**Background**

A start-up sells robots to research groups that study two-handed work: lifting boxes, opening jars, handing over tools. It needs a dual-arm mobile manipulator, a wheeled robot with a camera and two seven-axis arms, and wants the first units in users' laboratories soon. Users work beside it, guide its arms by hand and repair it themselves.

**Goals**

- Carry 3 kg in each hand at any reach, and feel contact at every joint.
- Turn every joint at 120 degrees/s or more.
- Bring both hands together over benches 750 to 900 mm high, 350 mm ahead of the base's front.
- Drive at 1.2 m/s with the arms folded, and turn on the spot.
- Work for 4 hours on a charge, and recharge without anyone plugging it in.
- Hold the arms up when power fails, and let a person free any joint by hand.
- Offer an emergency stop in reach from both sides and from behind, and detect people near the floor.
- Let a failed joint be exchanged as a tested unit.

**Constraints**

- Body without arms: at most 700 mm wide, 800 mm long and 1,400 mm high.
- Mass: at most 150 kg.
- Dry, level indoor floors; IP20.
- Tools mount to ISO 9409-1-50-4-M6.
- Each arm uses a controller that the buyer's software already supports: a 19-inch box two units high, 355 mm deep, 7 kg, which must lie level. It takes 230 V and up to 350 W, and gives the arm 48 V and data.
- Volume: 50 robots a year.
- Cost aim: 60,000 euros for parts and assembly.

**Design reasoning**

**What the bench and the 3 kg ask for**

The hardest arm pose is straight out and level. From shoulder pitch (A2) to flange, the links I choose stretch to 326.6 + 392.8 + 138.5, or 858 mm. The payload alone then puts 3 × 9.81 × 0.858 = 25 N m on the shoulder. With the arm's own weight I estimate 68 N m, still to be measured.

**1. Shoulders above the bench, feet on a column**

Arms standing upright on a 537 mm cabinet would have A2 at 537 + 333 = 870 mm, below a 900 mm bench top. I bolt the feet to the two sides of a slim column instead, with A1 level at 960 mm. The A2 axes are then 778 mm apart, so the arms close on a box from both sides.

The price is that A1 also carries the arm's weight, and that the shoulders stand out. Both arms are the same build, not mirrored, which halves the casting patterns.

**2. One joint cartridge, two sizes**

Fourteen different joints would sink the cost aim. I use one cartridge layout: large for A1 to A4, small for A5 to A7. Each has a frameless motor, a hollow strain wave gear, a crossed roller bearing, a brake and a drive board.

| | Large | Small |
|---|---|---|
| Motor × ratio × 75 % | 1.0 × 120 × 0.75 = 90 N m | 0.27 × 80 × 0.75 = 16 N m |
| Joint rating | 87 N m | 12 N m |
| Speed | 150 degrees/s | about 300 degrees/s |

An 80:1 gear in the large size would be faster, but gives only 60 N m against the 68 needed. At the wrist, the payload at the flange asks 3 × 9.81 × 0.139 = 4 N m, which leaves room for the wrist's weight and a tool.

**3. Feeling contact behind the gear**

Motor current is a cheap torque signal, but the gear's losses hide light contact. So the output passes through a thin-waisted 42CrMo4 shaft that carries strain gauges. The large waist is 19.4 mm outside and 15.2 mm inside; 87 N m gives 87,000 / 893 = 97 N/mm² in shear, enough to read and easy for the steel. The roller bearing takes the bending.

A tube returns the output's angle through the hollow rotor to the board, and carries the cables.

**4. Holding without power**

A spring pushes a bolt between the arms of a star on the rotor; a solenoid pulls it clear. A star fixed to the rotor would stop 3,000 rpm at once. Mine is squeezed by a wave spring against a brass hub, and should slip at about 0.8 N m, or 0.8 × 120 = 96 N m at the joint. That lies above the 68 N m load and below the 113 N m peak. Through an 8 mm opening in the shell, a lever lifts the bolt.

**5. Shells that are the structure**

Each link from foot to wrist is two A356 half shells with 3.5 mm walls, split lengthwise. Trapezoid ribs enter grooves round the cartridges, flats and, on the large rings, countersunk screws take the torque, and each half stops 0.1 mm short of the split, so that the cross screws clamp the drives and not the shells. Milling from billet wastes most of the metal; die-casting tools for ten shapes don't pay at 100 to 200 of each a year. Sand casting with milled seats serves the cost aim.

**6. Column**

The column is a 96 × 96 × 3 mm steel tube with 8 mm shoulder plates welded on, which puts the feet 112 mm apart. A moment of 150 N m at its foot gives about 150,000 / 30,000 = 5 N/mm². Stiffness and room for the cables set its size. The camera sits on top on a ball head.

**7. A cabinet sized by the controllers**

The two controllers lie level, one above the other, on rails between four posts; their 483 mm fronts lead to a cabinet 566 mm wide. A 1,500 W inverter covers their 2 × 350 = 700 W. Skins are bent 2 mm aluminium, and four fans stand behind the column.

**8. Two driven wheels on springs, six castors**

Four omnidirectional wheels would add sideways travel that nobody asks for, and two more motors. Two 170 mm hub-motor wheels on the base's middle line turn it on the spot. Rigidly mounted castors carry the robot. Each driven wheel slides on two posts, 12 mm down and 6 mm up, and its springs press with 2 × 3.93 N/mm × 26 mm = 204 N, so it keeps its grip on uneven floors.

**9. Seeing people, and power**

One safety scanner looks ahead through a 5 mm slit, 162 mm above the floor. A second stands on a front corner; its beam, 194.5 mm up, passes through the gap between base (183 mm) and cabinet (213 mm). The battery is 48 V × 30 Ah = 1,440 Wh and lies low in the base. Two contacts in the nose charge it at a dock.

**10. Cables**

A 10 mm cable for each arm runs up inside the column. From there a bus of 48 V and data goes from board to board through the sensor tubes; between A5 and A6 it loops outside the forearm. Bushes are slit, so leads go in with their plugs on.

**Making**

- Link shells: sand-cast A356, seats milled, painted.
- Gear and output housings, clamp rings and ring nuts: turned 7075-T6. Motor housings and covers, tool flanges: turned 6061-T6.
- Output and rotor shafts: turned 42CrMo4, journals ground. Sensor tubes: turned and ground stainless steel.
- Arm caps and covers, grip, dock panel: printed PA12, which needs no tools.
- Chassis and brackets: laser-cut steel, brackets bent. Skins: laser-cut and bent aluminium.
- Column: sawn steel tube and laser-cut plates, welded. Deck, cabinet floor and pedestal: milled 6061-T6.
- Base shell and cover: vacuum-formed ABS with 1 degree of draft.
- Bought: gear sets, motors, bearings, seals, solenoids, hub motors, castors, battery, inverter, computer, scanners, controllers.

**Assembly and service**

1. Build, run in and calibrate each cartridge on the bench.
2. Lay cartridges and cables into one half shell and close it with the other, from foot to wrist.
3. Fit wheels, castors, battery and scanners to the chassis, then the base shell.
4. Add the cabinet frame, controllers, deck, fans and skins.
5. Bolt on the column, then the arms, each with four M8 screws and two pins.

A failed joint comes out whole once the links on both sides of it are opened or unbolted. The battery slides out backward once the rear cover is off and its leads and three screws are undone.

**Check against the brief**

- 3 kg in each hand at any reach: to be tested for holds, with 87 N m against an estimated 68, to which a gripper adds 8.4 N m for each kilogram at the flange, and more for its length; a gear that stands still answers to its 113 N m peak, not to its average. Missed for lasting loaded movement at full stretch: turning, the large gear bears only about 64 N m on average, so the controller must limit it. To meet this too, A1 and A2 need the next larger gear, and so a third cartridge size and new castings for feet and shoulders, unless the measured load comes out well below 64 N m.
- Contact at every joint: gauges fitted in all 14; sensitivity to be tested.
- Joint speed: met, 150 degrees/s at the slowest.
- Hands together over the bench: met at the tool flange, even with the hands pointing down; a gripper's length is still to be allowed for. At 350 mm ahead of the base a hand is √(389² + 662²) = 768 mm out from A2. Over the 750 mm bench, A6 then lies at least √((768 − 88)² + 103²) = 688 mm from A2, or about 695 with the elbow turned outward to suit A2's range, and the links span 719 mm.
- Driving: met, 1.5 m/s; it turns on the spot.
- 4 hours: to be tested; 1,440 Wh allows 360 W on average, and the controllers alone can take 700. The mean draw has to be worked out, and a larger battery fitted if it's above 360.
- Charging at a dock: contacts, fuse and charge relay provided on the robot. The dock and its charger aren't in the model yet and must be chosen; docking to be tested.
- Holding and freeing: provided at every joint; brake slip to be tested.
- Stops: provided, one on each side of the fan housing and one behind, all 637 mm up. The cabinet's flanks end at 537 mm, 63 below the 600 mm that ISO 13850 asks for. The folded right hand points back and ends 93 mm ahead of the stop on its side, so a longer gripper hangs over it; reach with tools fitted is to be tested.
- Detecting people: missed in part, and to be tested for the rest. The cabinet's posts and the scanner's own blind sector leave gaps. A third scanner on the opposite rear corner must cover the blind sector, which takes a larger safety relay, and the posts must move inward, out of both corner scanners' view; the new places have to be worked out.
- Joint exchange: met; motor, gear, brake, gauges and board leave as one bench-tested cartridge. A5 needs its own spare, a small drive in large rings.
- Body: met, 604 mm wide over the stop buttons, 704 long, 1,231 high.
- Mass: about 143 kg estimated, 141 for the parts and 2 for the cables; to be weighed.
- IP20: to be tested for the cabinet. Vents are 5.5 mm and grille slots 4 mm wide, against 12.5 mm allowed. Missed at the base: its cover's cable slot stands open 44 × 28 mm ahead of the duct, and the chassis over 30 mm beside each wheel and up to 17 mm on each side of the dock panel. A lid must close the slot, and guards the chassis's openings.
- Tool flange and controllers: met, with M6 threads on a 50 mm circle round a 31.5 mm bore, and two level bays supplied with 230 V.
- Volume: met by processes with little tooling, at 100 to 200 of each casting a year.
- Cost: not costed; parts and assembly must be priced against the 60,000 euros before release. Sand castings, one cartridge layout, identical arms and two driven wheels serve it.

Trade-offs: the shoulders make the robot at least 2 × (389 + 55) = 888 mm wide, so narrow doors are closed to it. Folded as drawn, the elbows take it to 2 × (714 + 55) = 1,538 mm; a narrower fold for doors has to be worked out. The 45 mm castors want smooth floors. A loaded arm straight out to the side is a hard tipping case: its 3 kg alone acts 1,058 mm outside the castors, 31 N m. The computer therefore holds the base to 0.3 m/s and 0.5 m/s² whenever an arm isn't folded. Tipping is still to be tested, and ballast low in the base must add any stability the test finds lacking; only 150 − 143 = 7 kg are free for it, and the third scanner, its larger relay, the base's lid and guards, any larger battery and the larger gear with its castings must share them.

The model that follows is still without the third scanner, its larger relay, the posts' new places, the base's lid and guards, the dock, any ballast and the larger gear. The scanner, the posts, the lid and guards, the dock, the costing and the tipping test, with whatever ballast it calls for, hold up its release to laboratories. The larger gear can come later, with lasting loaded movement at full stretch limited until then.

design.py (build123d, millimetres) builds the pieces and their assembly, and ends with product, the parts list, where each made piece names the folder of its shop programs. Its other words: bodies: what moves as one, the first standing still; joins: how the copies of a body hold; joints: a tree, each at 0 in the pose drawn; stops: copies that meet at the end of a range; couples: gears, screws, belts and cables; rolls: how it runs on the floor; springs: their two ends; cables: drawn only; order: each copy with the way it comes from, and how far; show: about six seconds of the product at work; along: threaded on before the wire is fixed; yearly: how many are made in a year; spec: the ratings, loads, sizes and flows of such a product; drives: what moves each axis; tools: tool points with their payload. Part 1 of 5:

FILE: design.py
"""Dual-arm mobile manipulator: two seven-axis torque-sensing arms on a column, a cabinet and a wheeled base."""

import math
from bisect import bisect
from types import SimpleNamespace

from build123d import *


# ---------------------------------------------------------------- arm: axes
SHOULDER_HEIGHT = 960                # A1 above the floor
FOOT_GAP = 112                       # between the two feet
FOOT_TO_A2, UPPER_ARM, ELBOW_OFFSET, FOREARM, WRIST_OFFSET, FLANGE_FACE = 333, 316, 82.5, 384, 88, 107
SHOULDER_SEAM = 192                  # A1 and A3 seams, from A2
ELBOW_SEAM = 124                     # A3 and A5 seams, from A4
FOOT_SEAM = FOOT_TO_A2 - SHOULDER_SEAM
FOREARM_SEAM = FOREARM - ELBOW_SEAM
A6_SEAM, A7_SEAM = 10, 52            # from the wrist's centre
POSE = {"left": (0, -21, 0, -174.5, 90, 90, -18), "right": (0, -21, 0, -174.5, 90, 86, -18)}
RANGES = ((-166, 166), (-105, 105), (-166, 166), (-176, -7), (-165, 165), (25, 265), (-175, 175))      # the controller keeps the links apart
SIDES = ("left", "right")

# ---------------------------------------------------------------- arm: skins
TUBE_R, WRIST_R = 55, 43.5
SHELL_WALL = 3.5
SEAM_GAP, CAST_GAP = 0.5, 0.9        # a turned piece and a casting end this far from their seam
SPLIT_GAP = 0.1                      # each half shell ends this far from the split, so that the screws clamp the drives
ELBOW_SPLIT = 35                     # the elbow's split leans this much, from A4 to the roll axis

# Rows of a tube: place along it, low and high edge across, low and high edge in height, fullness (2 is an ellipse),
# and, if its sides are flat, the heights between which they are.
SHOULDER_TUBE = [(-200, -55, 55, -55, 55, 2), (-140, -55, 55, -55, 55, 2), (-118, -49, 57, -55, 55, 2), (-98, -26, 62, -55, 55, 2.1),
                 (-78, -4, 69, -55, 55, 2.3), (-55, -5, 81, -54.5, 54.5, 2.4), (-25, -10, 92, -53, 53, 2.4)]
SHOULDER_BARREL = [(0, 55), (40, 55), (70, 53), (90, 49.5), (105, 44.5), (115, 40)]
SHOULDER_CAP_AT, SHOULDER_CAP_R, SHOULDER_TIP = 105, 44.5, 129
ELBOW_TUBE = [(-180, -55, 55, -55, 55, 2, 0, 0), (-119, -55, 55, -55, 55, 2, 0, 0), (-100, -55, 55, -55, 55, 2, -11, 0), (-80, -55, 55, -57, 55, 2, -25, 0),
              (-66, -55, 55, -62, 55, 2, -35, 0), (-50, -55, 55, -72, 55, 2, -46, 0), (-20, -55, 55, -90, 55, 2, -64, 0)]
ELBOW_RAKE = (-45, 280)               # the hump's back falls away above this height, with this radius
ELBOW_BARREL = [(0, 55), (24, 55), (50, 52.5), (70, 49), (90, 43), (100, 39)]
ELBOW_CAP_AT, ELBOW_CAP_R, ELBOW_TIP = 90, 43, 111
FOREARM_TUBE = [(-270, -55, 55, -55, 55, 2), (-238, -55, 55, -55, 55, 2), (-212, -54, 64, -52, 52, 2), (-190, -46, 76, -46, 46, 2.1),
                (-170, -25, 83, -40, 40, 2.2),
                (-155, 6, 86, -35, 35, 2.3), (-140, 35, 89, -31, 31, 2.4), (-120, 54, 92, -29, 29, 2.6), (-90, 63, 98, -28, 28, 2.8),
                (-55, 70, 106, -30, 30, 2.8),
                (-25, 72, 112, -35, 35, 2.6), (0, 72, 114, -37, 37, 2.4)]
FOREARM_BARREL = [(0, WRIST_R), (88, WRIST_R)]
WRIST_BARREL = [(-60, 44.5, 131.5, -43.5, 43.5, 2), (10, 44.5, 131.5, -43.5, 43.5, 2), (45, 44.5, 130, -43, 43, 2), (70, 45, 125, -40, 40, 2),
                (95, 48, 118, -35, 35, 2)]
WRIST_LOBE = [(-4, -43.5, 43.5), (15, -42, 51), (35, -39, 65), (55, -36, 80), (70, -34, 90)]
WRIST_LOBE_LOW, WRIST_LOBE_TOP = (0, 30), (27, 29)      # where the lobe's two domes start, and their depths
FOOT_NECK = [(-6, -74, 72, -76, 76, 2.1), (30, -68, 64, -68, 68, 2.1), (70, -60, 58, -60, 60, 2), (105, -55.5, 55.5, -55.5, 55.5, 2),
             (125, -55, 55, -55, 55, 2), (150, -55, 55, -55, 55, 2)]
FOOT_TAIL = [(-6, -134, 0, -62, 62, 4), (30, -130, 0, -60, 60, 4), (58, -119, 0, -57, 57, 3.8), (80, -90, 0, -49, 49, 3), (100, -56, 0, -34, 34, 2.3),
             (120, -40, 0, -20, 20, 2), (150, -36, 0, -16, 16, 2)]

# Stations of a loft: where each section meets the split on one side and on the other, and the height of its middle.
SHOULDER_STATIONS = [(-200, 55, -200, -55, 0), (-168, 55, -168, -55, 0), (-138, 55, -136, -55, 0), (-114, 58, -110, -43, 0), (-96, 63, -82, -7, 0),
                     (-82, 70, -48, -16, 0), (-71, 77, -8, -29, 0),
                     (-63, 83, 34, -23, 0), (-57, 89, 55, 12, 0), (-52, 95, 55, 50, 0), (-47, 102, 51, 84, 0), (-41, 113, 41, 113, 0)]
ELBOW_STATIONS = [(-186, 55, -186, -55, -29), (-158, 55, -158, -55, -10), (-130, 55, -130, -55, 8), (-104, 55, -104, -55, 22), (-84, 55, -76, -54, 24),
                  (-69, 56, -42, -46, 16), (-61, 59, -4, -36, 4),
                  (-56, 63, 36, -22, 0), (-52, 68, 55, 10, 0), (-49, 75, 53, 44, 0), (-45, 85, 48, 74, 0), (-40, 98, 40, 98, 0)]
FOREARM_STATIONS = [(-268, -55, -268, 55, 0), (-240, -55, -240, 55, 0), (-208, -53, -222, 60, 0), (-178, -36, -206, 68, 0), (-157, 2, -186, 78, 0),
                    (-139, 37, -160, 85, 0), (-115, 56, -126, 91, 0),
                    (-88, 63, -94, 97, 0), (-63, 66, -62, 104, 0), (-51, 62, -22, 113, 0), (-46, 54, 24, 112, 0), (-44, 44, 43, 76, 0), (-44, 26, 44, 36, 0),
                    (-44, 4, 44, 4, 0)]
WRIST_STATIONS = [(44, -58, 132, -58, 0), (44, -52, 132, -30, 0), (43, -48, 132, 5, 0), (42, -45, 130, 48, 2), (39, -42, 112, 100, 4), (34, -41, 66, 100, 8),
                  (26, -41, 34, 66, 12), (12, -43, 12, 50, 15),
                  (-6, -43, -6, 44, 16), (-22, -38, -22, 38, 16), (-34, -27, -34, 27, 16), (-40, -17, -40, 17, 16), (-42.6, -8, -42.6, 8, 16)]
FOOT_STATIONS = [(x, y, x, 60, 0) for x, y in ((-4, -134), (16, -132), (36, -129), (54, -122), (70, -106), (86, -80), (102, -59), (116, -56), (132, -55),
                                               (148, -55))]

# ---------------------------------------------------------------- arm: how the shells hold the drives
RING_R, WRIST_RING_R = 49, 38.5      # the drives' grooved rings
RING_FROM, RING_TO, GROOVE_AT = 7, 21, 14      # from the seam
GROOVE_DEPTH, GROOVE_FLOOR, GROOVE_FLANK = 2.5, 3, 60      # flanks lean 60 degrees from the radial plane
FLAT_DEPTH = 2                       # two flats clock each ring
RIB_CLEAR, PAD_CLEAR, RIB_FOOT = 0.4, 0.03, 0.3      # rib to groove floor, pad to flat, and how far past the ring the rib is machined
RIB_SPAN, PAD_SPAN = {RING_R: 65, WRIST_RING_R: 52}, 0.34      # to each side: a rib in degrees, a pad as a share of the ring's radius
# Countersunk screws draw the ribs into the groove of each large ring and pin it. Their heads end at that radius; tap and drill go so far under the groove.
RING_SCREW = SimpleNamespace(size=4, length=12, head=8.96, top=54.2, tap=5.5, drill=7, angles=range(30, 360, 60))
ROLL_SCREWS, BOSS_DRAFT = (30, 150, 210, 330), 1.5
MOTOR_TURN, UNLOCK_HOLE = 30, 8      # each brake stands this far from the split, behind an opening for the unlocking lever
BOSS_OFFSET, WRIST_BOSS_OFFSET, BOSS_AT = 43, 35.5, 33      # cross screws, from the axis and from the seam
SPOT_DEPTH = 1.5                     # a screw's head bears on a spot face this far under the cast skin
CROSS = {4: SimpleNamespace(boss=5.8, web=9, head=7.5, seat=12, length=20, tap=11), 3: SimpleNamespace(boss=4.6, web=3, head=6, seat=9, length=16, tap=9.5)}
TAP_DRILL = {2: 1.6, 2.5: 2.05, 3: 2.5, 4: 3.3, 5: 4.2, 6: 5, 8: 6.8}
PITCH = {2: 0.4, 2.5: 0.45, 3: 0.5, 4: 0.7, 5: 0.8, 6: 1, 8: 1.25}
FINE = {8: 1, 12: 1, 16: 1.5, 22: 1}      # pitches of lamps, sockets and buttons
PANEL_HOLE = {12: 12.5, 16: 16.5}
CLINCH = {3: (4.2, 6.3, 1.5), 4: (5.4, 7.9, 2)}      # clinch nuts: hole, body, height
CLEAR = {2: 2.4, 2.5: 2.9, 3: 3.4, 4: 4.5, 5: 5.5, 6: 6.6, 8: 9}
LIP_WIDTH, LIP_THICK, LIP_PLAY = 8, 3.5, 0.5      # the shells' inward lip, which traps a cap
FOAM, FOAM_GAP, CAP_HOOK = 1.5, 1, (2.5, 1.6)      # foam tape on the key disc's hook draws it onto the shells
CAP_WALL, CAP_SEAM, CAP_RIM = 2.5, 0.3, 3.5      # a joint cap snaps in; foam tape inside its rim holds it against its barbs
CAP_FINGER = SimpleNamespace(count=4, span=24, thick=1.6, play=0.2, barb=0.8, lead_in=3)
SHOULDER_RELIEF, ELBOW_SCOOP, WRIST_SCOOP = 80, 56.5, 45.5      # room for the next link, about the pitch axis
COVER_PLANE = Plane((-190, 70, 0), (1, 0.15, 0), (-0.15, 1, 0))      # the forearm's side cover lies beyond it
COVER_SCREWS, COVER_BOSS = ((95, -9), (185, 12)), 4.5      # the second boss stands on a tongue in the window
COVER_EDGE = 0.8                     # the forearm's cover and the wrist's cap end in an upright edge of this height
COVER_WINDOW = 30                    # under the cover, about A6: room for the plugs and their leads
LOOP_HOLES, LOOP_HOLE_D = (-234, -166), 9      # where a lead leaves the forearm and enters it again
WRIST_CAP_PLANE = Plane((0, 0, 34), (1, 0, 0.17), (-0.17, 0, 1))
WRIST_PLATE, WRIST_PLATE_THICK, WRIST_PLATE_BORE, WRIST_POCKET = RING_TO - A6_SEAM, 6, 31.22, 39.3      # the bore centres it on the A6 drive
WRIST_SEAT = WRIST_PLATE + WRIST_PLATE_THICK - SPOT_DEPTH      # the level of the spot faces under the plate's screws
BAND_REACH = 27                      # the wrist's bare band shows as far as this
WRIST_CAP_SCREWS = ((33.5, 14), (-33.5, 14))
WRIST_FIELD, WRIST_FIELD_SINK = ((-3, 0, 23), (35, 9, 10), (35, -9, 10)), 0.6      # the cap's sunk field runs round these circles
FACE_BOLT_R, FACE_BOLTS = 35.5, 8    # in the wrist drives' output faces
DOWEL, DOWEL_AT, DOWEL_SEAT = (3, 8), 67.5, 5      # clocks what is bolted to those faces, and the tool flange
DOWEL_SLOT = 3.5                     # beside a close spigot the dowel stands in a radial slot of this length, and only clocks
DISC_PLANE = Plane((87, 73, 0), (1, -0.21, 0), (0.21, 1, 0))
DISC_R, DISC_KEY = 34.5, 4      # a lug on the disc's neck lies in a notch of the lip
FOOT_FLANGE, FOOT_FLANGE_THICK = [(-148, 0), (-148, 58), (-132, 72), (-18, 97), (10, 96), (42, 60), (42, 0)], 8
FOOT_BOLTS, FOOT_PIN, FOOT_SLOT = ((-138, 54), (-5, 86)), (-80, 74), 8      # M8 and a 6 mm pin on each side, one pin in a hole and one in a slot
FOOT_SPOT, FOOT_SEAT = 15, FOOT_FLANGE_THICK - SPOT_DEPTH      # the spot faces under the M8 heads, and their level
FOOT_LIGHT, FOOT_LIGHT_SIZE, FOOT_LIGHT_LEAD = ((17, 15.5), (74, 6)), (6, 2), 4      # the status light along the front of the sockets' field
FOOT_SCREWS = ((84, 18), (16, 34))   # they close two M3 threads for cable clips
FOOT_PANEL, FOOT_PANEL_AT = [(FOOT_FLANGE_THICK + 1, 22), (82, 10), (82, -30), (62, -108), (FOOT_FLANGE_THICK + 1, -124)], 54
FOOT_SOCKETS = {1: ((37, -58, 16), (37, -22, 12)), -1: ((48, -62, 16), (35, -22, 12), (64, -22, 12))}      # M16 and M12 panel holes
COLLAR_FROM, COLLAR_R, COLLAR_BORE, COLLAR_BACK, COLLAR_SCREW = 105, 62, 56.6, 71, (127, 9)
COLLAR_NECK, COLLAR_PAD, COLLAR_PAD_SPAN = TUBE_R + 1.1, TUBE_R + 0.3, 30      # it clears the cast neck, and bears on a pad under its screws
GRIP_TURN, GRIP_TIP, GRIP_WIDTH = 45, 84, 60
GRIP_FROM, GRIP_TIP_FROM, GRIP_TO, GRIP_LID, GRIP_WALL = 58, 72, 96, 2.5, 2.5      # along A7
GRIP_SCREWS, GRIP_STUD_AT, GRIP_BUTTON, GRIP_SWITCH_AT = (73, 16), 83, (60, 11, 20), 58
GRIP_FIELD, GRIP_FIELD_SINK = 22, 0.8      # round each side button
GRIP_LEAD_AT, GRIP_LEAD_HOLE, GRIP_LEAD_BORE = (6.5, 89.5), 8, 6      # the leads' plugs pass the flange body, and a slit sleeve follows
GRIP_SADDLE = 5                      # the wall that is screwed to the flange body
FLANGE_FROM, FLANGE_STEP, FLANGE_R, FLANGE_BORE = 97, 101, 42, 31.8
ISO9409_R, ISO9409_BOSS, ISO9409_CENTRE = 25, 31.5, 15.75      # ISO 9409-1-A50: M6 on 50, boss 63, centre 31.5 H7, pin 6 H7

# ---------------------------------------------------------------- drives; z from the seam toward the motor
PILOT = 0.02                         # off a spigot's radius
SHIM, CLAMP_GAP = 0.15, 0.2          # friction shims lie in the three flanges that carry the torque; the clamp ring bears on the bearing alone
WAVE_GRIP, BALL_GRIP, HUB_GRIP, SEAL_GRIP = 0.025, 0.005, 0.015, 0.1      # interference on the radius
BRAKE_STROKE, BRAKE_BODY, BRAKE_KNOB = 3.5, 17, 22
BEARING_FROM, BEARING_TO, NOSE = -14, -6, -20      # crossed roller bearing, and the gear housing's end
CLAMP_TO, FLEX_FROM, FLEX_BOSS, ABUTMENT_TO, SHAFT_NECK = -0.5, -11, -7.5, -4.5, -19.5
SPLINE_TO, MOTOR_FROM, MOTOR_FLANGE = 14, 17.5, 24
SEAL_FROM, SEAL_TO = -19, -14
SPIGOT_TO, TUBE_RING, TUBE_SEAL = -9.7, 1.8, (2, 3)      # along the sensor tube: an O-ring's cord on the output shaft's spigot, and a lip seal's place and width
TUBE_STEP, TUBE_BUSH = 0.25, 8       # the tube's shoulder in the output housing, and the length of the bush that steadies it in the rotor shaft
TUBE_PLAY = 0.01                     # off the sensor tube's radius: the wrapped bush runs on an f7 shaft
BOARD_R, BOARD_BORE, BOARD_THICK, BOARD_NOTCH, SPACER_R = 33, 8, 1.6, (14, 13), 22
ENCODER_R, ENCODER_TRACK, ENCODER_GAP, ENCODER_DISC = 14.5, 11.25, 1.3, 2.5      # multipole rings; each face runs 0.4 from its chip, 1.3 from the board
STAR_THICK, STAR_ARM, STAR_PLAY = 2, 40, 0.15
WAVES, WAVE_FITTED, WAVE_SQUEEZE, HUB_WALL = 3, 2.5, 0.45, 2.1      # the brake's wave spring, and the hub that it and the star ride on
MOTOR_LEAD, LEAD_SLOT, LEAD_NOTCH, LEAD_RISE, RIM = 90, 5, 6, 28, 10      # the motor's lead passes outside the star, in a slot of the housing's rim
GAUGE_HOLE = 6                       # passes the gauge lead's plug


def drive_size(**sizes):
    """A drive's sizes (radii, unless named otherwise), with the levels that follow from them. Bolt circles are (radius, count, thread, length, first angle)."""
    d = SimpleNamespace(**sizes)
    d.floor = MOTOR_FROM + 1 + d.ball[2]
    d.stator_from = d.floor + 1.5
    d.stator_to = d.stator_from + d.stator_length
    d.collar_from = d.stator_to - 4
    d.star_from = d.stator_to + 1
    d.collar_to = d.star_from - WAVE_FITTED
    d.top = d.star_from + STAR_THICK + 2.5
    d.hub_to = d.top + d.ball[2] + 0.5
    d.board = d.hub_to + 5.5
    d.face = d.board + BOARD_THICK
    d.tube_to = d.board + 9
    d.unlock = d.top + 3 + (BRAKE_BODY + BRAKE_KNOB) / 2
    d.lead = (d.stator + d.rim) / 2
    d.cover_bolts = (d.lead, 3, 2.5, 8, 30)
    return d


LARGE = drive_size(name="large", gear=20, ratio=120, rated=87, peak=113, speed=150, tube=7.5, tube_wall=1, roller=(30, 38), spline=35, flex=25.4, boss=16,
                   waist=9.7, seal=21, far=20, end=-54,
                   stator=34, stator_length=24, rotor=16.5, housing=36.5, rim=38.5, flange=45.5, ball=(10, 16, 7), ball_name="6804", ball_ring=11.9, brake=26,
                   clamp=45, sunk=0, spring=(12.3, 15, 0.7), tube_seal=10.5,
                   flex_bolts=(12, 8, 4, 14, 0), far_bolts=(15.5, 8, 4, 10, 22.5), spline_bolts=(31, 12, 3, 12, 0), clamp_bolts=(42.2, 6, 3, 20, 0),
                   motor_bolts=(42, 4, 3, 8, 45))
SMALL = drive_size(name="small", gear=14, ratio=80, rated=12, peak=23, speed=301, tube=5, tube_wall=0.75, roller=(25, 33), spline=25, flex=17.8, boss=11.5,
                   waist=6.6, seal=15, far=15, end=-44,
                   stator=25, stator_length=16, rotor=13, housing=27, rim=29.5, flange=35, ball=(7.5, 12, 5), ball_name="6802", ball_ring=8.95, brake=20.5,
                   clamp=38.5, sunk=3, spring=(9.75, 12, 0.4), tube_seal=7,
                   flex_bolts=(8.75, 6, 2.5, 12, 0), far_bolts=(11.5, 4, 3, 10, 45), spline_bolts=(22, 6, 3, 12, 0), clamp_bolts=(35.6, 4, 2.5, 16, 22.5),
                   motor_bolts=(32.2, 4, 2.5, 8, 45))
WRIST_OUTPUT_R = 39

# ---------------------------------------------------------------- column
COLUMN, COLUMN_WALL, COLUMN_CORNER, COLUMN_FROM, COLUMN_TO = 96, 3, 14, 629, 1108
SHOULDER_PLATE = (FOOT_GAP - COLUMN) / 2
SHOULDER_HOLE, SHOULDER_HOLE_AT, CONNECTOR_SCREWS = 50, 50, 33      # the way of the arm's connector, above A1
COLUMN_FLANGE, COLUMN_BOLTS = (160, 144, 15), (64, 57)
GUSSET, GUSSET_AT = (23, 58, 6), 29
PEDESTAL, PEDESTAL_CORNER, PEDESTAL_POCKET = (158, 140), 12, (104, 112, 12)
RISER, BASE_PLATE, STACK_HOLE = (180, 170, 10, 15), (204, 204, 15, 20), 70
LAMPS, POWER_BUTTON_AT, HUB_AT = (35, 589), 642, 722
USB_HOLE = 14                        # passes a moulded USB-C plug, 12.35 x 6.5 at most
COLUMN_CAP, CAMERA, CAMERA_AT = (100, 12, 14), (78, 44, 48), 1183

# ---------------------------------------------------------------- cabinet
CENTRE_Y = 40                        # cabinet and base, behind the column's axis
CABINET, CABINET_CORNER, CABINET_FROM, CABINET_TO = (566, 480), 12, 213, 537
EDGE_BREAK = 0.25                    # brushed on the cut edges of sheets that are too large for the tumbler
SKIN, DECK, DECK_REBATE, DECK_ROUND = 2, 20, 13, 6      # the skins cover the deck's rebate, and are screwed to it at their flanks
FLANK_SCREWS = (30, 200)      # from the skins' seam
FLOOR_FROM, FLOOR = 217, 8
SKIN_SCREWS, STRIP = (100, 180, 264), (542, 15, 1)
VENT_D, VENT_X, VENT_Z, VENT_PITCH, VENT_COUNT = 5.5, 112, 249, (8.4, 10.3), (17, 16)
PANEL, PANEL_AT, PANEL_WINDOW, PANEL_WINDOW_AT = (164, 125, 3, 14), 304.5, (76, 24), -21
PANEL_SCREWS = ((-63, 52), (0, 52), (63, 52), (-63, -52), (63, -52))
RACK_POST, RACK_X, RACK_Y = 30, 240, (-150, 190)
CONTROLLER, CONTROLLER_AT, RACK_HOLES = (440, 355, 88), (312, 404), (232.5, 38.1)      # 19 inch, two units, ear holes 465 apart
RAIL = (25, 2)
HOOD, HOOD_FROM_Y, HOOD_CORNER, HOOD_FOOT = (550, 100, 146), 170, 8, 24
FAN, FAN_PITCH, FAN_AT, FAN_HOLES = 92, 143, 83, 41.25
GRILLE_RINGS, GRILLE_SLOT, GRILLE_SPOKE = (13, 20.5, 28, 35.5, 43), 4, 3.6
HANDLE_X, HANDLE_SPAN, GROMMET_AT, GROMMET_D, GROMMET_LENGTH = 160, 36, (175, 135), 50, 10

# ---------------------------------------------------------------- base
BASE_WIDTH, BASE_LENGTH, BASE_ARC, BASE_CORNER = 582, 704, 520, 70
BASE_FROM, BASE_TO, BASE_EDGE, BASE_WALL, BASE_DRAFT = 20, 183, 14, 3.5, 1
SLIT, SLIT_AT = (340, 5), 162
SLIT_SAW, SLIT_SAW_AT, DOCK_ROUND = 63, 14, 10      # the saw's diameter, its path off the front, and the dock's corners
DOCK, DOCK_FACE, DOCK_SHOULDER, DOCK_SLOTS, DOCK_SCREWS = (200, 126), -298, 95, (118, 7, (51, 79)), (90, 31)
CHASSIS_FROM, CHASSIS = 62, 5
WHEEL_R, WHEEL_X, WHEEL_WIDTH = 85, 230, 46
AXLE_R, AXLE_FLAT, AXLE_BLOCK, AXLE_CLAMP, AXLE_SCREWS = 8, 6.5, (30, 130, 36), (22, 44, 10), 13.5
# Each driven wheel slides on two posts, whose springs press it to the floor with 204 N and its own weight. The robot stands on its rigid castors.
WHEEL_DROP, WHEEL_RISE, GUIDE_Y, GUIDE_R, GUIDE_BUSH = 12, 6, 50, (8, 10, 14), (9, 15)
WHEEL_SPRING = SimpleNamespace(wire=2.2, outer=26, coils=4.5, free=66, fitted=40)
CASTORS, CORNER_CASTORS = (97, -282), (205, 235)      # a pair under the nose, and one in each corner
CASTOR_R, CASTOR_TRAIL, CASTOR_PLATE, CASTOR_SCREWS = 22.5, 16, (60, 40, 3), (23, 14)
BASE_POSTS, SHELL_PILLARS = (245, 125), (205, 115)      # the posts' screws lie beside the controllers
COVER_FROM, COVER_GAP, COVER_PILLARS = 150, 1, ((255, 252), (170, 285))      # the rear cover, screwed on behind the cabinet; the battery slides out under it
ISOLATOR_AT, ISOLATOR_DEPTH = (-95, 292), 38
BATTERY, BATTERY_PAD, BATTERY_PAD_GAP = (280, 330, 96), (260, 50, 6), 4
EAR = (14, 30, 3)                    # on the bought boxes: how far each stands out, its width and its thickness
SCANNER_WINDOW = (30, 59)            # above its foot; the beam leaves in the middle
# Where each stands. The front one looks through the middle of the slit, 140 degrees wide.
SCANNERS = {"corner": (227, -180, 150), "front": (0, -222, SLIT_AT - sum(SCANNER_WINDOW) / 2)}


# ================================================================ sculpted skins
def curve(rows):
    """A smooth curve through rows, by their first number, that never overshoots them."""
    places = [r[0] for r in rows]
    rates = [[(v - u) / (b[0] - a[0]) for u, v in zip(a, b)] for a, b in zip(rows, rows[1:])]
    slopes = [rates[0], *([2 * p * q / (p + q) if p * q > 0 else 0 for p, q in zip(a, b)] for a, b in zip(rates, rates[1:])), rates[-1]]

    def at(place):
        k = min(max(bisect(places, place) - 1, 0), len(rows) - 2)
        h = places[k + 1] - places[k]
        t = min(max((place - places[k]) / h, 0), 1)
        return [(1 + 2 * t) * (1 - t) ** 2 * a + t * (1 - t) ** 2 * h * p + t * t * (3 - 2 * t) * b + t * t * (t - 1) * h * q
                for a, b, p, q in zip(rows[k], rows[k + 1], slopes[k], slopes[k + 1])][1:]
    return at


def tube(rows, axes="xyz", start=None, end=None):
    """A tube through rows, as the distance of a point from it. axes: along, across, high. start, end: (place, depth, fullness) of a dome."""
    at, order = curve(rows), ["xyz".index(a) for a in axes]

    def distance(point):
        along, across, high = (point[i] for i in order)
        a0, a1, b0, b1, n, *flat = at(along)
        low, top = flat or ((b0 + b1) / 2,) * 2
        size = (abs((2 * across - a0 - a1) / (a1 - a0)) ** n + max((high - top) / (b1 - top), (low - high) / (low - b0), 0) ** n) ** (1 / n)
        for way, dome in ((-1, start), (1, end)):
            if dome and way * (along - dome[0]) > 0:
                size = (size ** dome[2] + (way * (along - dome[0]) / dome[1]) ** dome[2]) ** (1 / dome[2])
        return (size - 1) * min(a1 - a0, b1 - b0) / 2
    return distance


def barrel(radii, axes="yxz", **domes):
    """A round tube through (place, radius)."""
    return tube([(t, -r, r, -r, r, 2) for t, r in radii], axes, **domes)


def lobe(rows, low, top):
    """The wrist's side lobe: round about A6 and widening by rows (x, low edge, high edge), between two domes along z."""
    at = curve(rows)

    def distance(point):
        x, y, z = point
        y0, y1 = at(x)
        size = math.hypot(min(x, 0) / WRIST_R, max(x - rows[-1][0], 0) / WRIST_R, (2 * y - y0 - y1) / (y1 - y0))
        fall = max(x, 0) ** 2 / 330
        over = max((z + fall - top[0]) / top[1], (low[0] - z) / (low[1] + fall / 2), 0)
        return ((size ** 2.6 + over ** 2.6) ** (1 / 2.6) - 1) * 36
    return distance


def facing(form, point, step=1.0):
    """The form's outward direction at a point."""
    slope = [form([v + step * (i == k) for i, v in enumerate(point)]) - form([v - step * (i == k) for i, v in enumerate(point)]) for k in range(3)]
    return [v / (math.hypot(*slope) or 1) for v in slope]


def blend(first, second, width):
    """Two bodies run together with a fillet of about that width, which fades where they are flush."""
    def distance(point):
        a, b = first(point), second(point)
        if abs(a - b) > width or min(a, b) < -2:
            return min(a, b)
        crease = 1 - sum(u * v for u, v in zip(facing(first, point), facing(second, point)))
        fillet_width = width * math.sqrt(0.02 + crease / (1 + crease / 2))
        return min(a, b) - fillet_width * max(1 - abs(a - b) / min(fillet_width, width), 0) ** 3 / 6
    return distance


def reach(form, centre, way, wall=0.0):
    """Where a ray from inside meets the form's surface, or the inside of its wall."""
    point = lambda t: [c + t * w for c, w in zip(centre, way)]
    near, far = 0, 5
    while form(point(far)) < 0 and far < 200:
        near, far = far, far + 5
    a, b = form(point(near)), form(point(far))
    for _ in range(5):
        hit = near + (far - near) * a / (a - b)
        left = form(point(hit))
        near, a, far, b = (hit, left, far, b) if left < 0 else (near, a, hit, left)
    if wall:
        hit -= wall / max(sum(u * v for u, v in zip(facing(form, point(hit)), way)), 0.4)
    return Vector(point(hit))


def skin(form, stations, side, wall=0.0, spokes=36, steps=3):
    """One loft through sections of the form; with wall, the room inside it. Its seam lies opposite the half that side (1 or -1) names."""
    at, rings = curve([(k, *row) for k, row in enumerate(stations)]), []
    for k in range((len(stations) - 1) * steps + 1):
        ax, ay, bx, by, z = at(k / steps)
        centre, across = ((ax + bx) / 2, (ay + by) / 2, z), Vector(bx - ax, by - ay, 0)
        high = (reach(form, centre, (0, 0, 1)) - reach(form, centre, (0, 0, -1))).length
        ways = [(across * math.sin(t) - Vector(0, 0, side * high * math.cos(t))).normalized() for t in (2 * math.pi * i / spokes for i in range(spokes))]
        rings.append([reach(form, centre, tuple(way), wall) for way in ways])
    lines = [Wire([Edge.make_spline(list(line), parameters=list(range(len(rings))))]) for line in zip(*rings)]
    shell = Shell.make_loft(lines + lines[:1])
    return Solid(Shell([*shell.faces(), *(Face(Wire([edge])) for edge in shell.edges() if edge.is_closed)])).fix()


# The roll axis of the elbow link, seen from its split: x runs toward A4, and the seam lies at x = -ELBOW_SEAM.
ELBOW_ROLL = Rot(0, -ELBOW_SPLIT, 0) * Pos(0, 0, ELBOW_OFFSET)


def raked(form, low, radius):
    """A form that is drawn back along x above a height, on a curve of about that radius."""
    return lambda p: form((p[0] + max(p[2] - low, 0) ** 2 / 2 / radius, p[1], p[2]))


def leaning(form):
    """A form that is given along the elbow's roll axis, turned into the frame of its split."""
    c, s = math.cos(math.radians(ELBOW_SPLIT)), math.sin(math.radians(ELBOW_SPLIT))
    return lambda p: form((p[0] * c + p[2] * s, p[1], p[2] * c - p[0] * s - ELBOW_OFFSET))


SHOULDER_FORM = blend(tube(SHOULDER_TUBE, end=(-25, 40, 2)), barrel(SHOULDER_BARREL, start=(0, 30, 2)), 34)
ELBOW_FORM = blend(leaning(raked(tube(ELBOW_TUBE, end=(-70, 56, 2.35)), *ELBOW_RAKE)), barrel(ELBOW_BARREL, start=(0, 32, 2)), 24)
FOREARM_FORM = blend(tube(FOREARM_TUBE, end=(0, 34, 2)), barrel(FOREARM_BARREL, end=(88, 27, 2.4)), 18)
WRIST_FORM = blend(lobe(WRIST_LOBE, WRIST_LOBE_LOW, WRIST_LOBE_TOP), tube(WRIST_BARREL, "yxz", end=(84, 26, 2)), 18)
FOOT_FORM = blend(tube(FOOT_NECK), tube(FOOT_TAIL), 24)


# ================================================================ link shells: two cast halves each, split at z = 0
# Inside corners are drawn sharp, here and on pattern and core box, where the pattern maker wipes R2 fillets into them
BELOW = (Align.CENTER, Align.CENTER, Align.MAX)
ABOVE = (Align.CENTER, Align.CENTER, Align.MIN)
FLANK = math.tan(math.radians(GROOVE_FLANK))


def post(place, radius, start, end):
    """A cylinder along the z of a place."""
    return Plane(place).location * Pos(0, 0, min(start, end)) * Solid.make_cylinder(radius, abs(end - start)) if isinstance(place,
            Location) else post(place.location, radius, start, end)


def turned(points, angle=360):
    """A body of revolution about z through (radius, z) points."""
    return Solid.revolve(Face(Wire.make_polygon([(r, 0, z) for r, z in points])), angle, Axis.Z)


def along(origin, way, across):
    return Plane(origin, across, way).location


def seat(place, ring=RING_R, pads=(1, -1), screws=(), motor=None, turn=MOTOR_TURN):
    """Where a shell grips a drive. place: on the seam, z into the shell, x in the split. pads: the halves that bear on the ring's flats.
    screws: the angles of its ring screws. motor: the size of the drive whose motor may lie behind it, with its brake at that turn."""
    return SimpleNamespace(place=place, ring=ring, pads=pads, screws=screws, motor=motor, turn=turn)


def radial(place, angle, radius, level):
    """A place about the z of another, whose own z points outward."""
    return place * Rot(0, 0, angle) * along((radius, 0, level), (1, 0, 0), (0, 1, 0))


def to_skin(link, place):
    """Where the z of a place inside a link comes out of it."""
    return reach(link.form, tuple(place.position), tuple(Plane(place).z_dir))


def ring_screws(link):
    """The places of their heads."""
    return [radial(where.place, angle, RING_SCREW.top, GROOVE_AT) for where in link.seats for angle in where.screws]


def unlock_holes(link, side):
    """The openings through which a lever lifts the brake bolts' knobs, each square to the skin."""
    points = [to_skin(link, radial(where.place, where.turn, 0, where.motor.unlock)) for where in link.seats if where.motor]
    return [Plane(point, z_dir=facing(link.form, tuple(point))).location for point in points if point.Z * side > 0]


def rib_half(ring, r):
    """Half the rib's width at a radius."""
    return GROOVE_FLOOR / 2 + (r - ring + GROOVE_DEPTH) * FLANK


def seat_ribs(where, side, stock):
    """The trapezoid rib that wedges into a drive's groove, and the pads at its flats; with stock, as they are cast."""
    tip, foot, root = where.ring - GROOVE_DEPTH + RIB_CLEAR, where.ring + RIB_FOOT, where.ring + 4
    flank = [(tip - stock, rib_half(where.ring, tip) + stock / 2), *[(foot, rib_half(where.ring, foot))] * bool(stock), (root, rib_half(where.ring, root)),
             (root + 4, rib_half(where.ring, root))]
    rib = turned([(r, GROOVE_AT + s * half) for s in (1, -1) for r, half in flank[::s]], 2 * RIB_SPAN[where.ring])
    solids = [Rot(0, 0, a - RIB_SPAN[where.ring]) * rib for a in (90, 270)]
    if side in where.pads:
        flat = where.ring - FLAT_DEPTH + PAD_CLEAR - stock
        solids += [Rot(0, 0, a) * Pos(flat, -PAD_SPAN * where.ring, RING_FROM) * Solid.make_box(where.ring + 5.5 - flat, 2 * PAD_SPAN * where.ring,
                                                                                                RING_TO - RING_FROM) for a in (0, 180)]
    return [where.place * s for s in solids]


def lip(place, radius):
    """The inward lip under a cap; place: on the shell's end, z outward."""
    return place * turned([(radius - LIP_WIDTH, 9), (radius + 12, 9), (radius + 12, -LIP_THICK), (radius - LIP_WIDTH, -LIP_THICK)])


def pitch_axis(y):
    return along((0, y, 0), (0, 1, 0), (1, 0, 0))


def roll_axis(x, way=1):
    return along((x, 0, 0), (way, 0, 0), (0, 1, 0))


def pair(x, y, dx, dy, size):
    return [(x - dx, y - dy, size), (x + dx, y + dy, size)]


def foot_panel(side, grow):
    """The flat, sunk field of the foot's sockets."""
    with BuildPart(mode=Mode.PRIVATE) as field:
        with BuildSketch(Plane.XY.offset(side * (FOOT_PANEL_AT - grow))):
            Polygon(*FOOT_PANEL[::-1], align=None)
            if grow:
                offset(amount=grow, kind=Kind.INTERSECTION)
        extrude(amount=30, dir=(0, 0, side), taper=-3)
    return field.part


def foot_flange(side, stock):
    outline = [*FOOT_FLANGE[1:-1], (FOOT_FLANGE[-1][0], -6), (FOOT_FLANGE[0][0], -6)]
    return Solid.extrude(Face(Wire.make_polygon([(-stock, y, side * z) for y, z in outline])), (FOOT_FLANGE_THICK + stock, 0, 0))


def foot_face(side, x, y, level=FOOT_PANEL_AT):
    """A place on the foot's flank, z pointing out of it."""
    return Pos(x, y, side * level) * Rot(90 - 90 * side, 0, 0)


def foot_screws(side):
    return [foot_face(side, x, y, round(reach(FOOT_FORM, (x, y, 0), (0, 0, 1)).Z) - 2) for x, y in FOOT_SCREWS]


def disc_key(play):
    return DISC_PLANE.location * Pos(DISC_R - 8, -DISC_KEY / 2 - play, -LIP_THICK - 3 * play) * Solid.make_box(4.5 + play, DISC_KEY + 2 * play,
                                                                                                               LIP_THICK + 6 * play)


# Each link: its skin, its seats, its cross screws (x, y, size), what is cut off it (ends), and what stands in its room (webs).
SHOULDER = SimpleNamespace(
    form=SHOULDER_FORM, stations=SHOULDER_STATIONS,
    seats=[seat(roll_axis(-SHOULDER_SEAM), screws=ROLL_SCREWS, motor=LARGE, turn=MOTOR_TURN + 180), seat(pitch_axis(0), screws=(90, 270), motor=LARGE)],
    screws=[*pair(BOSS_AT - SHOULDER_SEAM, 0, 0, BOSS_OFFSET, 4), (-92, 49, 4), (BOSS_OFFSET, BOSS_AT, 4), (-61, 28, 4)],
    ends=lambda side, stock: [post(roll_axis(-SHOULDER_SEAM), 70, CAST_GAP, -30), post(pitch_axis(0), SHOULDER_RELIEF, CAST_GAP, -60),
                              post(pitch_axis(SHOULDER_CAP_AT), 60, 0, 30)],
    webs=lambda side: [pitch_axis(0) * turned([(RING_R + 2.8, 27), (RING_R + 7, 27), (RING_R + 7, 4), (SHOULDER_RELIEF + 3.5, 4), (SHOULDER_RELIEF + 3.5, -50),
                                               (RING_R + 2.8, -50)]), lip(pitch_axis(SHOULDER_CAP_AT), SHOULDER_CAP_R)])
ELBOW = SimpleNamespace(
    form=ELBOW_FORM, stations=ELBOW_STATIONS,
    seats=[seat(ELBOW_ROLL * roll_axis(-ELBOW_SEAM), screws=ROLL_SCREWS, motor=SMALL), seat(pitch_axis(0), pads=(1,), screws=(30, 330), motor=LARGE)],
    screws=[*pair(-89, 0, 0, BOSS_OFFSET - 1, 4), (BOSS_OFFSET, BOSS_AT, 4), (-50, 45, 4)],
    ends=lambda side, stock: [post(ELBOW_ROLL * roll_axis(-ELBOW_SEAM), 75, CAST_GAP, -95), post(pitch_axis(0), ELBOW_SCOOP, CAST_GAP, -70),
                              post(pitch_axis(ELBOW_CAP_AT), 60, 0, 30)],
    webs=lambda side: [pitch_axis(0) * turned([(RING_R + 2.8, 27), (RING_R + 7, 27), (RING_R + 7, 6), (ELBOW_SCOOP + 3.5, 2), (ELBOW_SCOOP + 3.5, -60),
                                               (RING_R + 2.8, -60)]), lip(pitch_axis(ELBOW_CAP_AT), ELBOW_CAP_R)])
FOREARM_LINK = SimpleNamespace(
    form=FOREARM_FORM, stations=FOREARM_STATIONS,
    seats=[seat(roll_axis(-FOREARM_SEAM), screws=ROLL_SCREWS), seat(pitch_axis(A6_SEAM), WRIST_RING_R, motor=SMALL)],
    screws=[(BOSS_AT - FOREARM_SEAM, -BOSS_OFFSET, 4), (-212, 52, 4), (-186, -26, 4), (-62, 76, 3), (WRIST_BOSS_OFFSET, 90, 3),
            *pair(0, A6_SEAM + BOSS_AT, WRIST_BOSS_OFFSET, 0, 3)],
    ends=lambda side, stock: [post(roll_axis(-FOREARM_SEAM), 70, CAST_GAP, -30), post(pitch_axis(A6_SEAM), 60, CAST_GAP, -30),
                              post(COVER_PLANE.location * Pos(110, 0), 170, 0, 40),
                              *(post(along((x, 0, 0), (0, 1, 0), (1, 0, 0)), LOOP_HOLE_D / 2, 45, 100) for x in LOOP_HOLES)],
    webs=lambda side: [post(COVER_PLANE.location * Pos(110, 0), 170, -SHELL_WALL, 40).cut(post(pitch_axis(0), COVER_WINDOW, 60, 160)),
                       *(post(COVER_PLANE.location * Pos(x, y), COVER_BOSS, -8, 0) for x, y in COVER_SCREWS),
                       COVER_PLANE.location * Pos(*COVER_SCREWS[1]) * Pos(-COVER_BOSS, 0, -5) * Solid.make_box(2 * COVER_BOSS, COVER_WINDOW, 5)])
A7_SEAT = along((WRIST_OFFSET, -A7_SEAM, 0), (0, 1, 0), (1, 0, 0))
WRIST = SimpleNamespace(
    form=WRIST_FORM, stations=WRIST_STATIONS,
    seats=[seat(A7_SEAT, WRIST_RING_R, motor=SMALL)],
    screws=[*pair(WRIST_OFFSET, BOSS_AT + 3 - A7_SEAM, WRIST_BOSS_OFFSET, 0, 3), (WRIST_OFFSET + 34, 40, 3), (46, 54, 3)],
    ends=lambda side, stock: [post(A7_SEAT, 50, CAST_GAP, -30), post(Location(), WRIST_SCOOP, WRIST_PLATE - stock, -60), post(DISC_PLANE, 65, 0, 60),
                              disc_key(0.4), post(WRIST_CAP_PLANE, 90, 0, 50),
                              post(Location(), WRIST_PLATE_BORE - stock, -10, 20),
                              Pos(-60, -60, -60) * Solid.make_box(60 + BAND_REACH, 130, 60 + WRIST_PLATE - stock)],
    webs=lambda side: [post(Location(), WRIST_SCOOP + SHELL_WALL, WRIST_PLATE + WRIST_PLATE_THICK, -60),
                       Pos(-60, -60, -60) * Solid.make_box(60 + BAND_REACH + SHELL_WALL, 130, 60 + WRIST_PLATE + WRIST_PLATE_THICK),
                       lip(DISC_PLANE.location, DISC_R + 2), post(Pos(42, 75), 9, -60, 60), *(post(Pos(x, y), 4, 12, 60) for x, y in WRIST_CAP_SCREWS)])
FOOT = SimpleNamespace(
    form=FOOT_FORM, stations=FOOT_STATIONS,
    seats=[seat(roll_axis(FOOT_SEAM, -1), screws=ROLL_SCREWS, motor=LARGE)],
    screws=[*pair(FOOT_SEAM - BOSS_AT, 0, 0, BOSS_OFFSET, 4), (20, 52, 4), (46, -111, 4)],
    ends=lambda side, stock: [post(roll_axis(FOOT_SEAM, -1), 70, CAST_GAP, -30), post(roll_axis(0), 190, -stock, -30), foot_panel(side, 0)],
    webs=lambda side: [foot_panel(side, SHELL_WALL), *(post(place, 4.5, -6, 30) for place in foot_screws(side))])


def largest(shape):
    solids = shape.solids()
    return solids[0] if len(solids) == 1 else max(solids, key=lambda s: s.area)


def half_space(side, start):
    return Pos(-450, -450, start - 200 * (side < 0)) * Solid.make_box(900, 900, 200)


def screw_boss(link, side, x, y, size):
    """A cross screw's boss, drawn out toward the nearest wall, with draft."""
    toward = Vector(facing(link.form, (x, y, 0))[:2]).normalized()
    with BuildSketch(Plane((x, y, -side * 4), toward, (0, 0, side)), mode=Mode.PRIVATE) as outline:
        SlotCenterPoint((CROSS[size].web / 2, 0), (0, 0), 2 * CROSS[size].boss)
    return Solid.extrude_taper(outline.sketch.face(), (0, 0, side * 99), -BOSS_DRAFT)


def link_room(link, side, stock=0.0):
    """The hollow of one half, round its ribs, pads, webs and screw bosses."""
    room = skin(link.form, link.stations[:8] if link is WRIST else link.stations, side, SHELL_WALL).intersect(half_space(side, -side * 12)).solid()
    if link is WRIST and side > 0:
        room = largest(room.cut(post(WRIST_CAP_PLANE, 90, -SHELL_WALL, 50))).fuse(post(Location(), WRIST_POCKET, 12, 60))
    bosses = [screw_boss(link, side, *screw) for screw in link.screws]
    return largest(room.cut(*link.webs(side), *(s for where in link.seats for s in seat_ribs(where, side, stock)), *bosses))


def link_body(link, side, start, stock=0.0):
    """One half of a link as a solid, from that height on."""
    body = skin(link.form, link.stations, side)
    return (body.fuse(foot_flange(side, stock)) if link is FOOT else body).intersect(half_space(side, start)).solid()


def open_threads(link):
    """The lower half's tapped holes that a drill can run through, with its depth."""
    depths = [(x, y, size, math.ceil(4 - reach(link.form, (x, y, -1), (0, 0, -1)).Z)) for x, y, size in link.screws]
    return [row for row in depths if row[3] <= 12.5 * TAP_DRILL[row[2]]]


def half_shell(link, side, holes=()):
    """The upper half (1) takes the screws' heads, the lower one (-1) their threads."""
    with BuildPart() as shell:
        add(link_body(link, side, side * SPLIT_GAP))
        drilled = list(holes)
        for x, y, size in link.screws:
            bore, head, depth = CLEAR[size] / 2, CROSS[size].head / 2, CROSS[size].seat
            drilled.append(Pos(x, y) * (turned([(0, -1), (bore, -1), (bore, depth), (head, depth), (head, 99), (0, 99)])
                                        if side > 0 else tapped(size, CROSS[size].tap)))
        drilled += [post(Pos(x, y), TAP_DRILL[size] / 2, 0, -depth) for x, y, size, depth in open_threads(link) if side < 0]
        drilled += [place * countersunk(RING_SCREW.size, RING_SCREW.head, 9) for place in ring_screws(link) if place.position.Z * side > 0]
        drilled += [post(place, UNLOCK_HOLE / 2, 2, -SHELL_WALL - 2) for place in unlock_holes(link, side)]
        add([link_room(link, side), *link.ends(side, 0), *drilled], mode=Mode.SUBTRACT)
    return largest(shell.part)


def tapped(size, depth, spare=None):
    """A blind tapped hole going down from z = 0, with the drill's run-out and point under it."""
    r, floor = TAP_DRILL[size] / 2, depth + (3 * PITCH[size] if spare is None else spare)
    return turned([(0, 1), (size / 2, 1), (size / 2, -depth), (r, -depth), (r, -floor), (0, -floor - r * 0.364)])


def countersunk(size, head, depth):
    """The hole for a countersunk screw whose head ends at z = 0, a little under the surface."""
    bore, over = CLEAR[size] / 2, 4
    return turned([(0, -depth), (bore, -depth), (bore, bore - head / 2), (head / 2 + over, over), (0, over)])


def make_shoulder_shell_a():
    return half_shell(SHOULDER, 1)


def make_shoulder_shell_b():
    return half_shell(SHOULDER, -1)


def make_elbow_shell_a():
    return half_shell(ELBOW, 1)


def make_elbow_shell_b():
    return half_shell(ELBOW, -1)


def cover_screw_place(side):
    return next(place for place in (COVER_PLANE.location * Pos(x, y) for x, y in COVER_SCREWS) if place.position.Z * side > 0)


def make_forearm_shell_a():
    return half_shell(FOREARM_LINK, 1, [post(cover_screw_place(1), 1.5, 1, -9)])


def make_forearm_shell_b():
    return half_shell(FOREARM_LINK, -1, [post(cover_screw_place(-1), 1.5, 1, -9)])


def face_bolts():
    return [(FACE_BOLT_R * math.cos(a), FACE_BOLT_R * math.sin(a)) for a in (2 * math.pi * k / FACE_BOLTS for k in range(FACE_BOLTS))]


def dowel_point(angle):
    return circle_of((FACE_BOLT_R, 1, angle))[0]


def dowel_slot(angle, level=0):
    """The face of the radial slot for the dowel at that angle."""
    with BuildSketch(Plane.XY.offset(level), mode=Mode.PRIVATE) as slot:
        with PolarLocations(FACE_BOLT_R, 1, angle):
            SlotOverall(DOWEL_SLOT, DOWEL[0])
    return slot.sketch.face()


def wrist_cap_seat(x):
    """The height of the wrist cap's face at x."""
    return WRIST_CAP_PLANE.origin.Z + x * WRIST_CAP_PLANE.x_dir.Z / WRIST_CAP_PLANE.x_dir.X


def make_wrist_shell_a():
    return half_shell(WRIST, 1, [*(post(Pos(*point), d / 2, start, WRIST_PLATE + WRIST_PLATE_THICK + 1) for point in face_bolts()
                                   for d, start in ((CLEAR[3], WRIST_PLATE - 1), (CROSS[3].head, WRIST_SEAT))),
                                 Solid.extrude(dowel_slot(-DOWEL_AT, WRIST_PLATE - 1), (0, 0, WRIST_PLATE_THICK + 2)),
                                 *(Pos(x, y, wrist_cap_seat(x)) * tapped(3, 8) for x, y in WRIST_CAP_SCREWS)])


def make_wrist_shell_b():
    return half_shell(WRIST, -1)


def collar_screw_place(side):
    return along((COLLAR_SCREW[0], -TUBE_R, side * COLLAR_SCREW[1]), (0, -1, 0), (1, 0, 0))


def foot_shell(side):
    flange = lambda y, z: along((0, y, side * z), (1, 0, 0), (0, 0, 1))
    with BuildSketch(Plane(flange(*FOOT_PIN)), mode=Mode.PRIVATE) as pin:
        Circle(3) if side > 0 else SlotOverall(FOOT_SLOT, 6)
    bolts = [post(flange(y, z), d / 2, start, FOOT_FLANGE_THICK + 1) for y, z in FOOT_BOLTS for d, start in ((CLEAR[8], -1), (FOOT_SPOT, FOOT_SEAT))]
    panel = [*((x, y, PANEL_HOLE[d]) for x, y, d in FOOT_SOCKETS[side]), (*FOOT_LIGHT[0], FOOT_LIGHT_LEAD)]
    clips = [place * turned([(0, -7), (1.5, -7), (1.5, 0), (3, 0), (3, 9), (0, 9)]) for place in foot_screws(side)]
    return half_shell(FOOT, side, [*bolts, Solid.extrude(pin.sketch.face(), (FOOT_FLANGE_THICK + 1, 0, 0)), *clips,
                                   *(post(foot_face(side, x, y), d / 2, -6, 1) for x, y, d in panel), post(collar_screw_place(side), 1.5, 1, -9)])


def make_foot_shell_a():
    return foot_shell(1)


def make_foot_shell_b():
    return foot_shell(-1)


# ================================================================ covers and fittings of the arm
def hooked_neck(radius):
    """The neck that the shells' lip traps, from its bore round the hook to the shells' end, which is z = 0."""
    neck, under, (hook, thick) = radius - LIP_WIDTH - LIP_PLAY, -LIP_THICK - FOAM_GAP, CAP_HOOK
    return [(neck - 2, under - thick), (neck + hook, under - thick), (neck + hook, under), (neck, under), (neck, 0)]


def cap_foam(radius):
    """Drawn at its free thickness; the shells' end squeezes it by a third."""
    return sleeve(radius - CAP_RIM - CAP_HOOK[0], radius - CAP_RIM, FOAM_GAP - FOAM, FOAM_GAP)


def make_shoulder_cap_foam():
    return cap_foam(SHOULDER_CAP_R)


def make_elbow_cap_foam():
    return cap_foam(ELBOW_CAP_R)


def make_key_disc_foam():
    (outer, under), (neck, _) = hooked_neck(DISC_R + 2)[2:4]
    return sleeve(neck, outer, under, under + FOAM).cut(DISC_PLANE.location.inverse() * disc_key(0.1)).solid()

def joint_cap(radius, height):
    """A dome with fingers that snap under the shells' lip. Their barbs lean 45 degrees, so that it pulls off by hand for the plugs and the board."""
    finger, lip_bore, ledge = CAP_FINGER, radius - LIP_WIDTH, radius - CAP_RIM - CAP_HOOK[0]
    outer, crest = lip_bore - finger.play, -LIP_THICK - finger.barb
    inner, tip = outer - finger.thick, crest - finger.lead_in
    with BuildPart() as cap:
        with BuildSketch(Plane.XZ) as dome:
            with BuildLine():
                Spline((radius, CAP_SEAM), (0.72 * radius, 0.7 * height), (0, height), tangents=((-0.4, 1), (-1, 0)))
                Line((0, height), (0, height - CAP_WALL))
                Spline((0, height - CAP_WALL), (0.64 * radius, 0.67 * height), (ledge, 0.2 * height), tangents=((1, 0), (1, -1.6)))
                Polyline((ledge, 0.2 * height), (ledge, FOAM_GAP), (radius - CAP_RIM, FOAM_GAP), (radius - CAP_RIM, CAP_SEAM), (radius, CAP_SEAM))
            make_face()
        revolve(axis=Axis.Z)
        root = lambda r: (r, dome.sketch.face().intersect(Edge.make_line((r, 0, 0), (r, 0, height))).edge().center().Z)
        with PolarLocations(0, finger.count, 45 - finger.span / 2):
            add(turned([root(inner), (inner, tip), (outer - 0.6, tip), (lip_bore + finger.barb, crest), (outer, finger.play - LIP_THICK), root(outer)], finger.span))
    return cap.part


def make_shoulder_cap():
    return joint_cap(SHOULDER_CAP_R, SHOULDER_TIP - SHOULDER_CAP_AT)


def make_elbow_cap():
    return joint_cap(ELBOW_CAP_R, ELBOW_TIP - ELBOW_CAP_AT)


def skin_cover(link, plane, radius, screws):
    """What a plane cuts off a link's skin within a radius: blunt at its edge, hollow, with bosses for sunk M3 screws at (place, height of the seat)."""
    with BuildPart() as cover:
        add(skin(link.form, link.stations, 1).intersect(post(plane, radius, COVER_EDGE, 50)).solid())
        extrude(cover.faces().filter_by(plane).sort_by(SortBy.AREA)[-1], COVER_EDGE, dir=-plane.z_dir)
        room = skin(link.form, link.stations[:-2] if link is WRIST else link.stations, 1, 2.5).cut(post(plane, 170, -90, -2),
                                                                                                   *(post(place, 5, -12, 40) for place, _ in screws))
        add([*room.solids(), *(place * turned([(0, -12), (1.7, -12), (1.7, seat), (3.1, seat), (3.1, 40), (0, 40)]) for place, seat in screws)],
            mode=Mode.SUBTRACT)
    return largest(cover.part)


def make_forearm_cover():
    with BuildPart() as cover:
        add(skin_cover(FOREARM_LINK, Plane(COVER_PLANE.location * Pos(110, 0)), 170, [(cover_screw_place(side), 3) for side in (1, -1)]))
        add(post(along((LOOP_HOLES[1], 0, 0), (0, 1, 0), (1, 0, 0)), LOOP_HOLE_D / 2, 45, 100), mode=Mode.SUBTRACT)
    return cover.part


def make_wrist_cap():
    with BuildPart() as cap:
        add(skin_cover(WRIST, WRIST_CAP_PLANE, 90, [(Pos(x, y, wrist_cap_seat(x)), 3) for x, y in WRIST_CAP_SCREWS]))
        with BuildSketch(Plane.XY.offset(WRIST_CAP_PLANE.origin.Z), mode=Mode.PRIVATE) as field:
            make_hull([Pos(x, y) * Edge.make_circle(r) for x, y, r in WRIST_FIELD])
        add(Solid.extrude(field.sketch.face(), (0, 0, 30)).cut(skin(WRIST.form, WRIST.stations[:-2], 1, WRIST_FIELD_SINK)), mode=Mode.SUBTRACT)
    return cap.part


def make_foot_light():
    """Stuck on the sockets' field; its lead leaves under the origin."""
    width, thick = FOOT_LIGHT_SIZE
    with BuildPart() as light:
        with BuildSketch():
            with Locations((math.dist(*FOOT_LIGHT) / 2, 0)):
                SlotCenterToCenter(math.dist(*FOOT_LIGHT), width)
        extrude(amount=thick)
        fillet(light.edges().group_by(Axis.Z)[-1], thick / 2)
    return light.part


def make_collar():
    """The dark ring round the foot's neck, with a tab in front and a block behind; z along A1, x toward the tab."""
    top = FOOT_SEAM - SEAM_GAP
    with BuildPart() as collar:
        add(turned([(COLLAR_BORE, COLLAR_FROM), (COLLAR_R + 1, COLLAR_FROM), (COLLAR_R, top - 3), (COLLAR_R - 3, top), (COLLAR_NECK, top),
                    (COLLAR_NECK, top - 20)]))
        with BuildSketch(Plane.XZ):
            Polygon((-COLLAR_BACK, COLLAR_FROM), (-48, COLLAR_FROM), (-48, top - 1), (-COLLAR_R + 3, top - 1), (-COLLAR_BACK, top - 8), align=None)
        extrude(amount=20, both=True)
        add(Rot(0, 0, -24) * turned([(58.6, 86), (COLLAR_R + 2, 86), (COLLAR_R + 0.5, COLLAR_FROM + 2), (COLLAR_BORE + 0.4, COLLAR_FROM + 2)], 48))
        add(turned([(0, COLLAR_FROM - 0.01), (COLLAR_BORE, COLLAR_FROM - 0.01), (COLLAR_NECK, top - 20), (COLLAR_NECK, top + 1), (0, top + 1)]),
            mode=Mode.SUBTRACT)
        extrude(Pos(0, 0, top - 20) * sector(COLLAR_PAD, COLLAR_BORE, COLLAR_PAD_SPAN, 180), 20, dir=(0, 0, 1))
        with Locations(*(along((-COLLAR_BACK, s * COLLAR_SCREW[1], COLLAR_SCREW[0]), (-1, 0, 0), (0, 1, 0)) for s in (1, -1))):
            CounterBoreHole(CLEAR[3] / 2, 3.1, 6, 20)
    return collar.part


def make_key_disc():
    """The black disc on the wrist, trapped by the shells' lip, with a seat for the keypad."""
    neck = hooked_neck(DISC_R + 2)
    with BuildPart() as disc:
        add(turned([(4, 1.5), (29, 1.5), (29, 3.5), (DISC_R - 2, 3.5), (DISC_R, 1.5), (DISC_R, 0), *neck[::-1], (neck[0][0], -1), (4, -1)]))
        add(DISC_PLANE.location.inverse() * disc_key(0))
    return disc.part


def sector(inner, outer, span, middle=0):
    """A ring's sector as a face."""
    a, b = middle - span / 2, middle + span / 2
    at = lambda r, angle: Vector(r, 0, 0).rotate(Axis.Z, angle)
    return Face(Wire([Edge.make_three_point_arc(at(outer, a), at(outer, middle), at(outer, b)), Edge.make_line(at(outer, b), at(inner, b)),
                      Edge.make_three_point_arc(at(inner, b), at(inner, middle), at(inner, a)), Edge.make_line(at(inner, a), at(outer, a))]))


def make_keypad():
    with BuildPart() as pad:
        Cylinder(28.8, 1.6, align=ABOVE)
        extrude([sector(16, 26, 62, a) for a in range(0, 360, 90)], 2.8, dir=(0, 0, 1))
        Cylinder(13, 2.4, align=ABOVE)
        Cylinder(4.5, 3.4, align=ABOVE)
    return pad.part


WRIST_BAND = [(WRIST_OUTPUT_R + 0.05, -RING_TO + 0.5), (WRIST_OUTPUT_R + 0.55, -RING_TO), (WRIST_R - 0.4, -RING_TO), (WRIST_R, -RING_TO + 0.4),
              (WRIST_R, -SEAM_GAP - 0.4), (WRIST_R - 0.4, -SEAM_GAP),
              (WRIST_OUTPUT_R + 0.55, -SEAM_GAP), (WRIST_OUTPUT_R + 0.05, -SEAM_GAP - 0.5)]
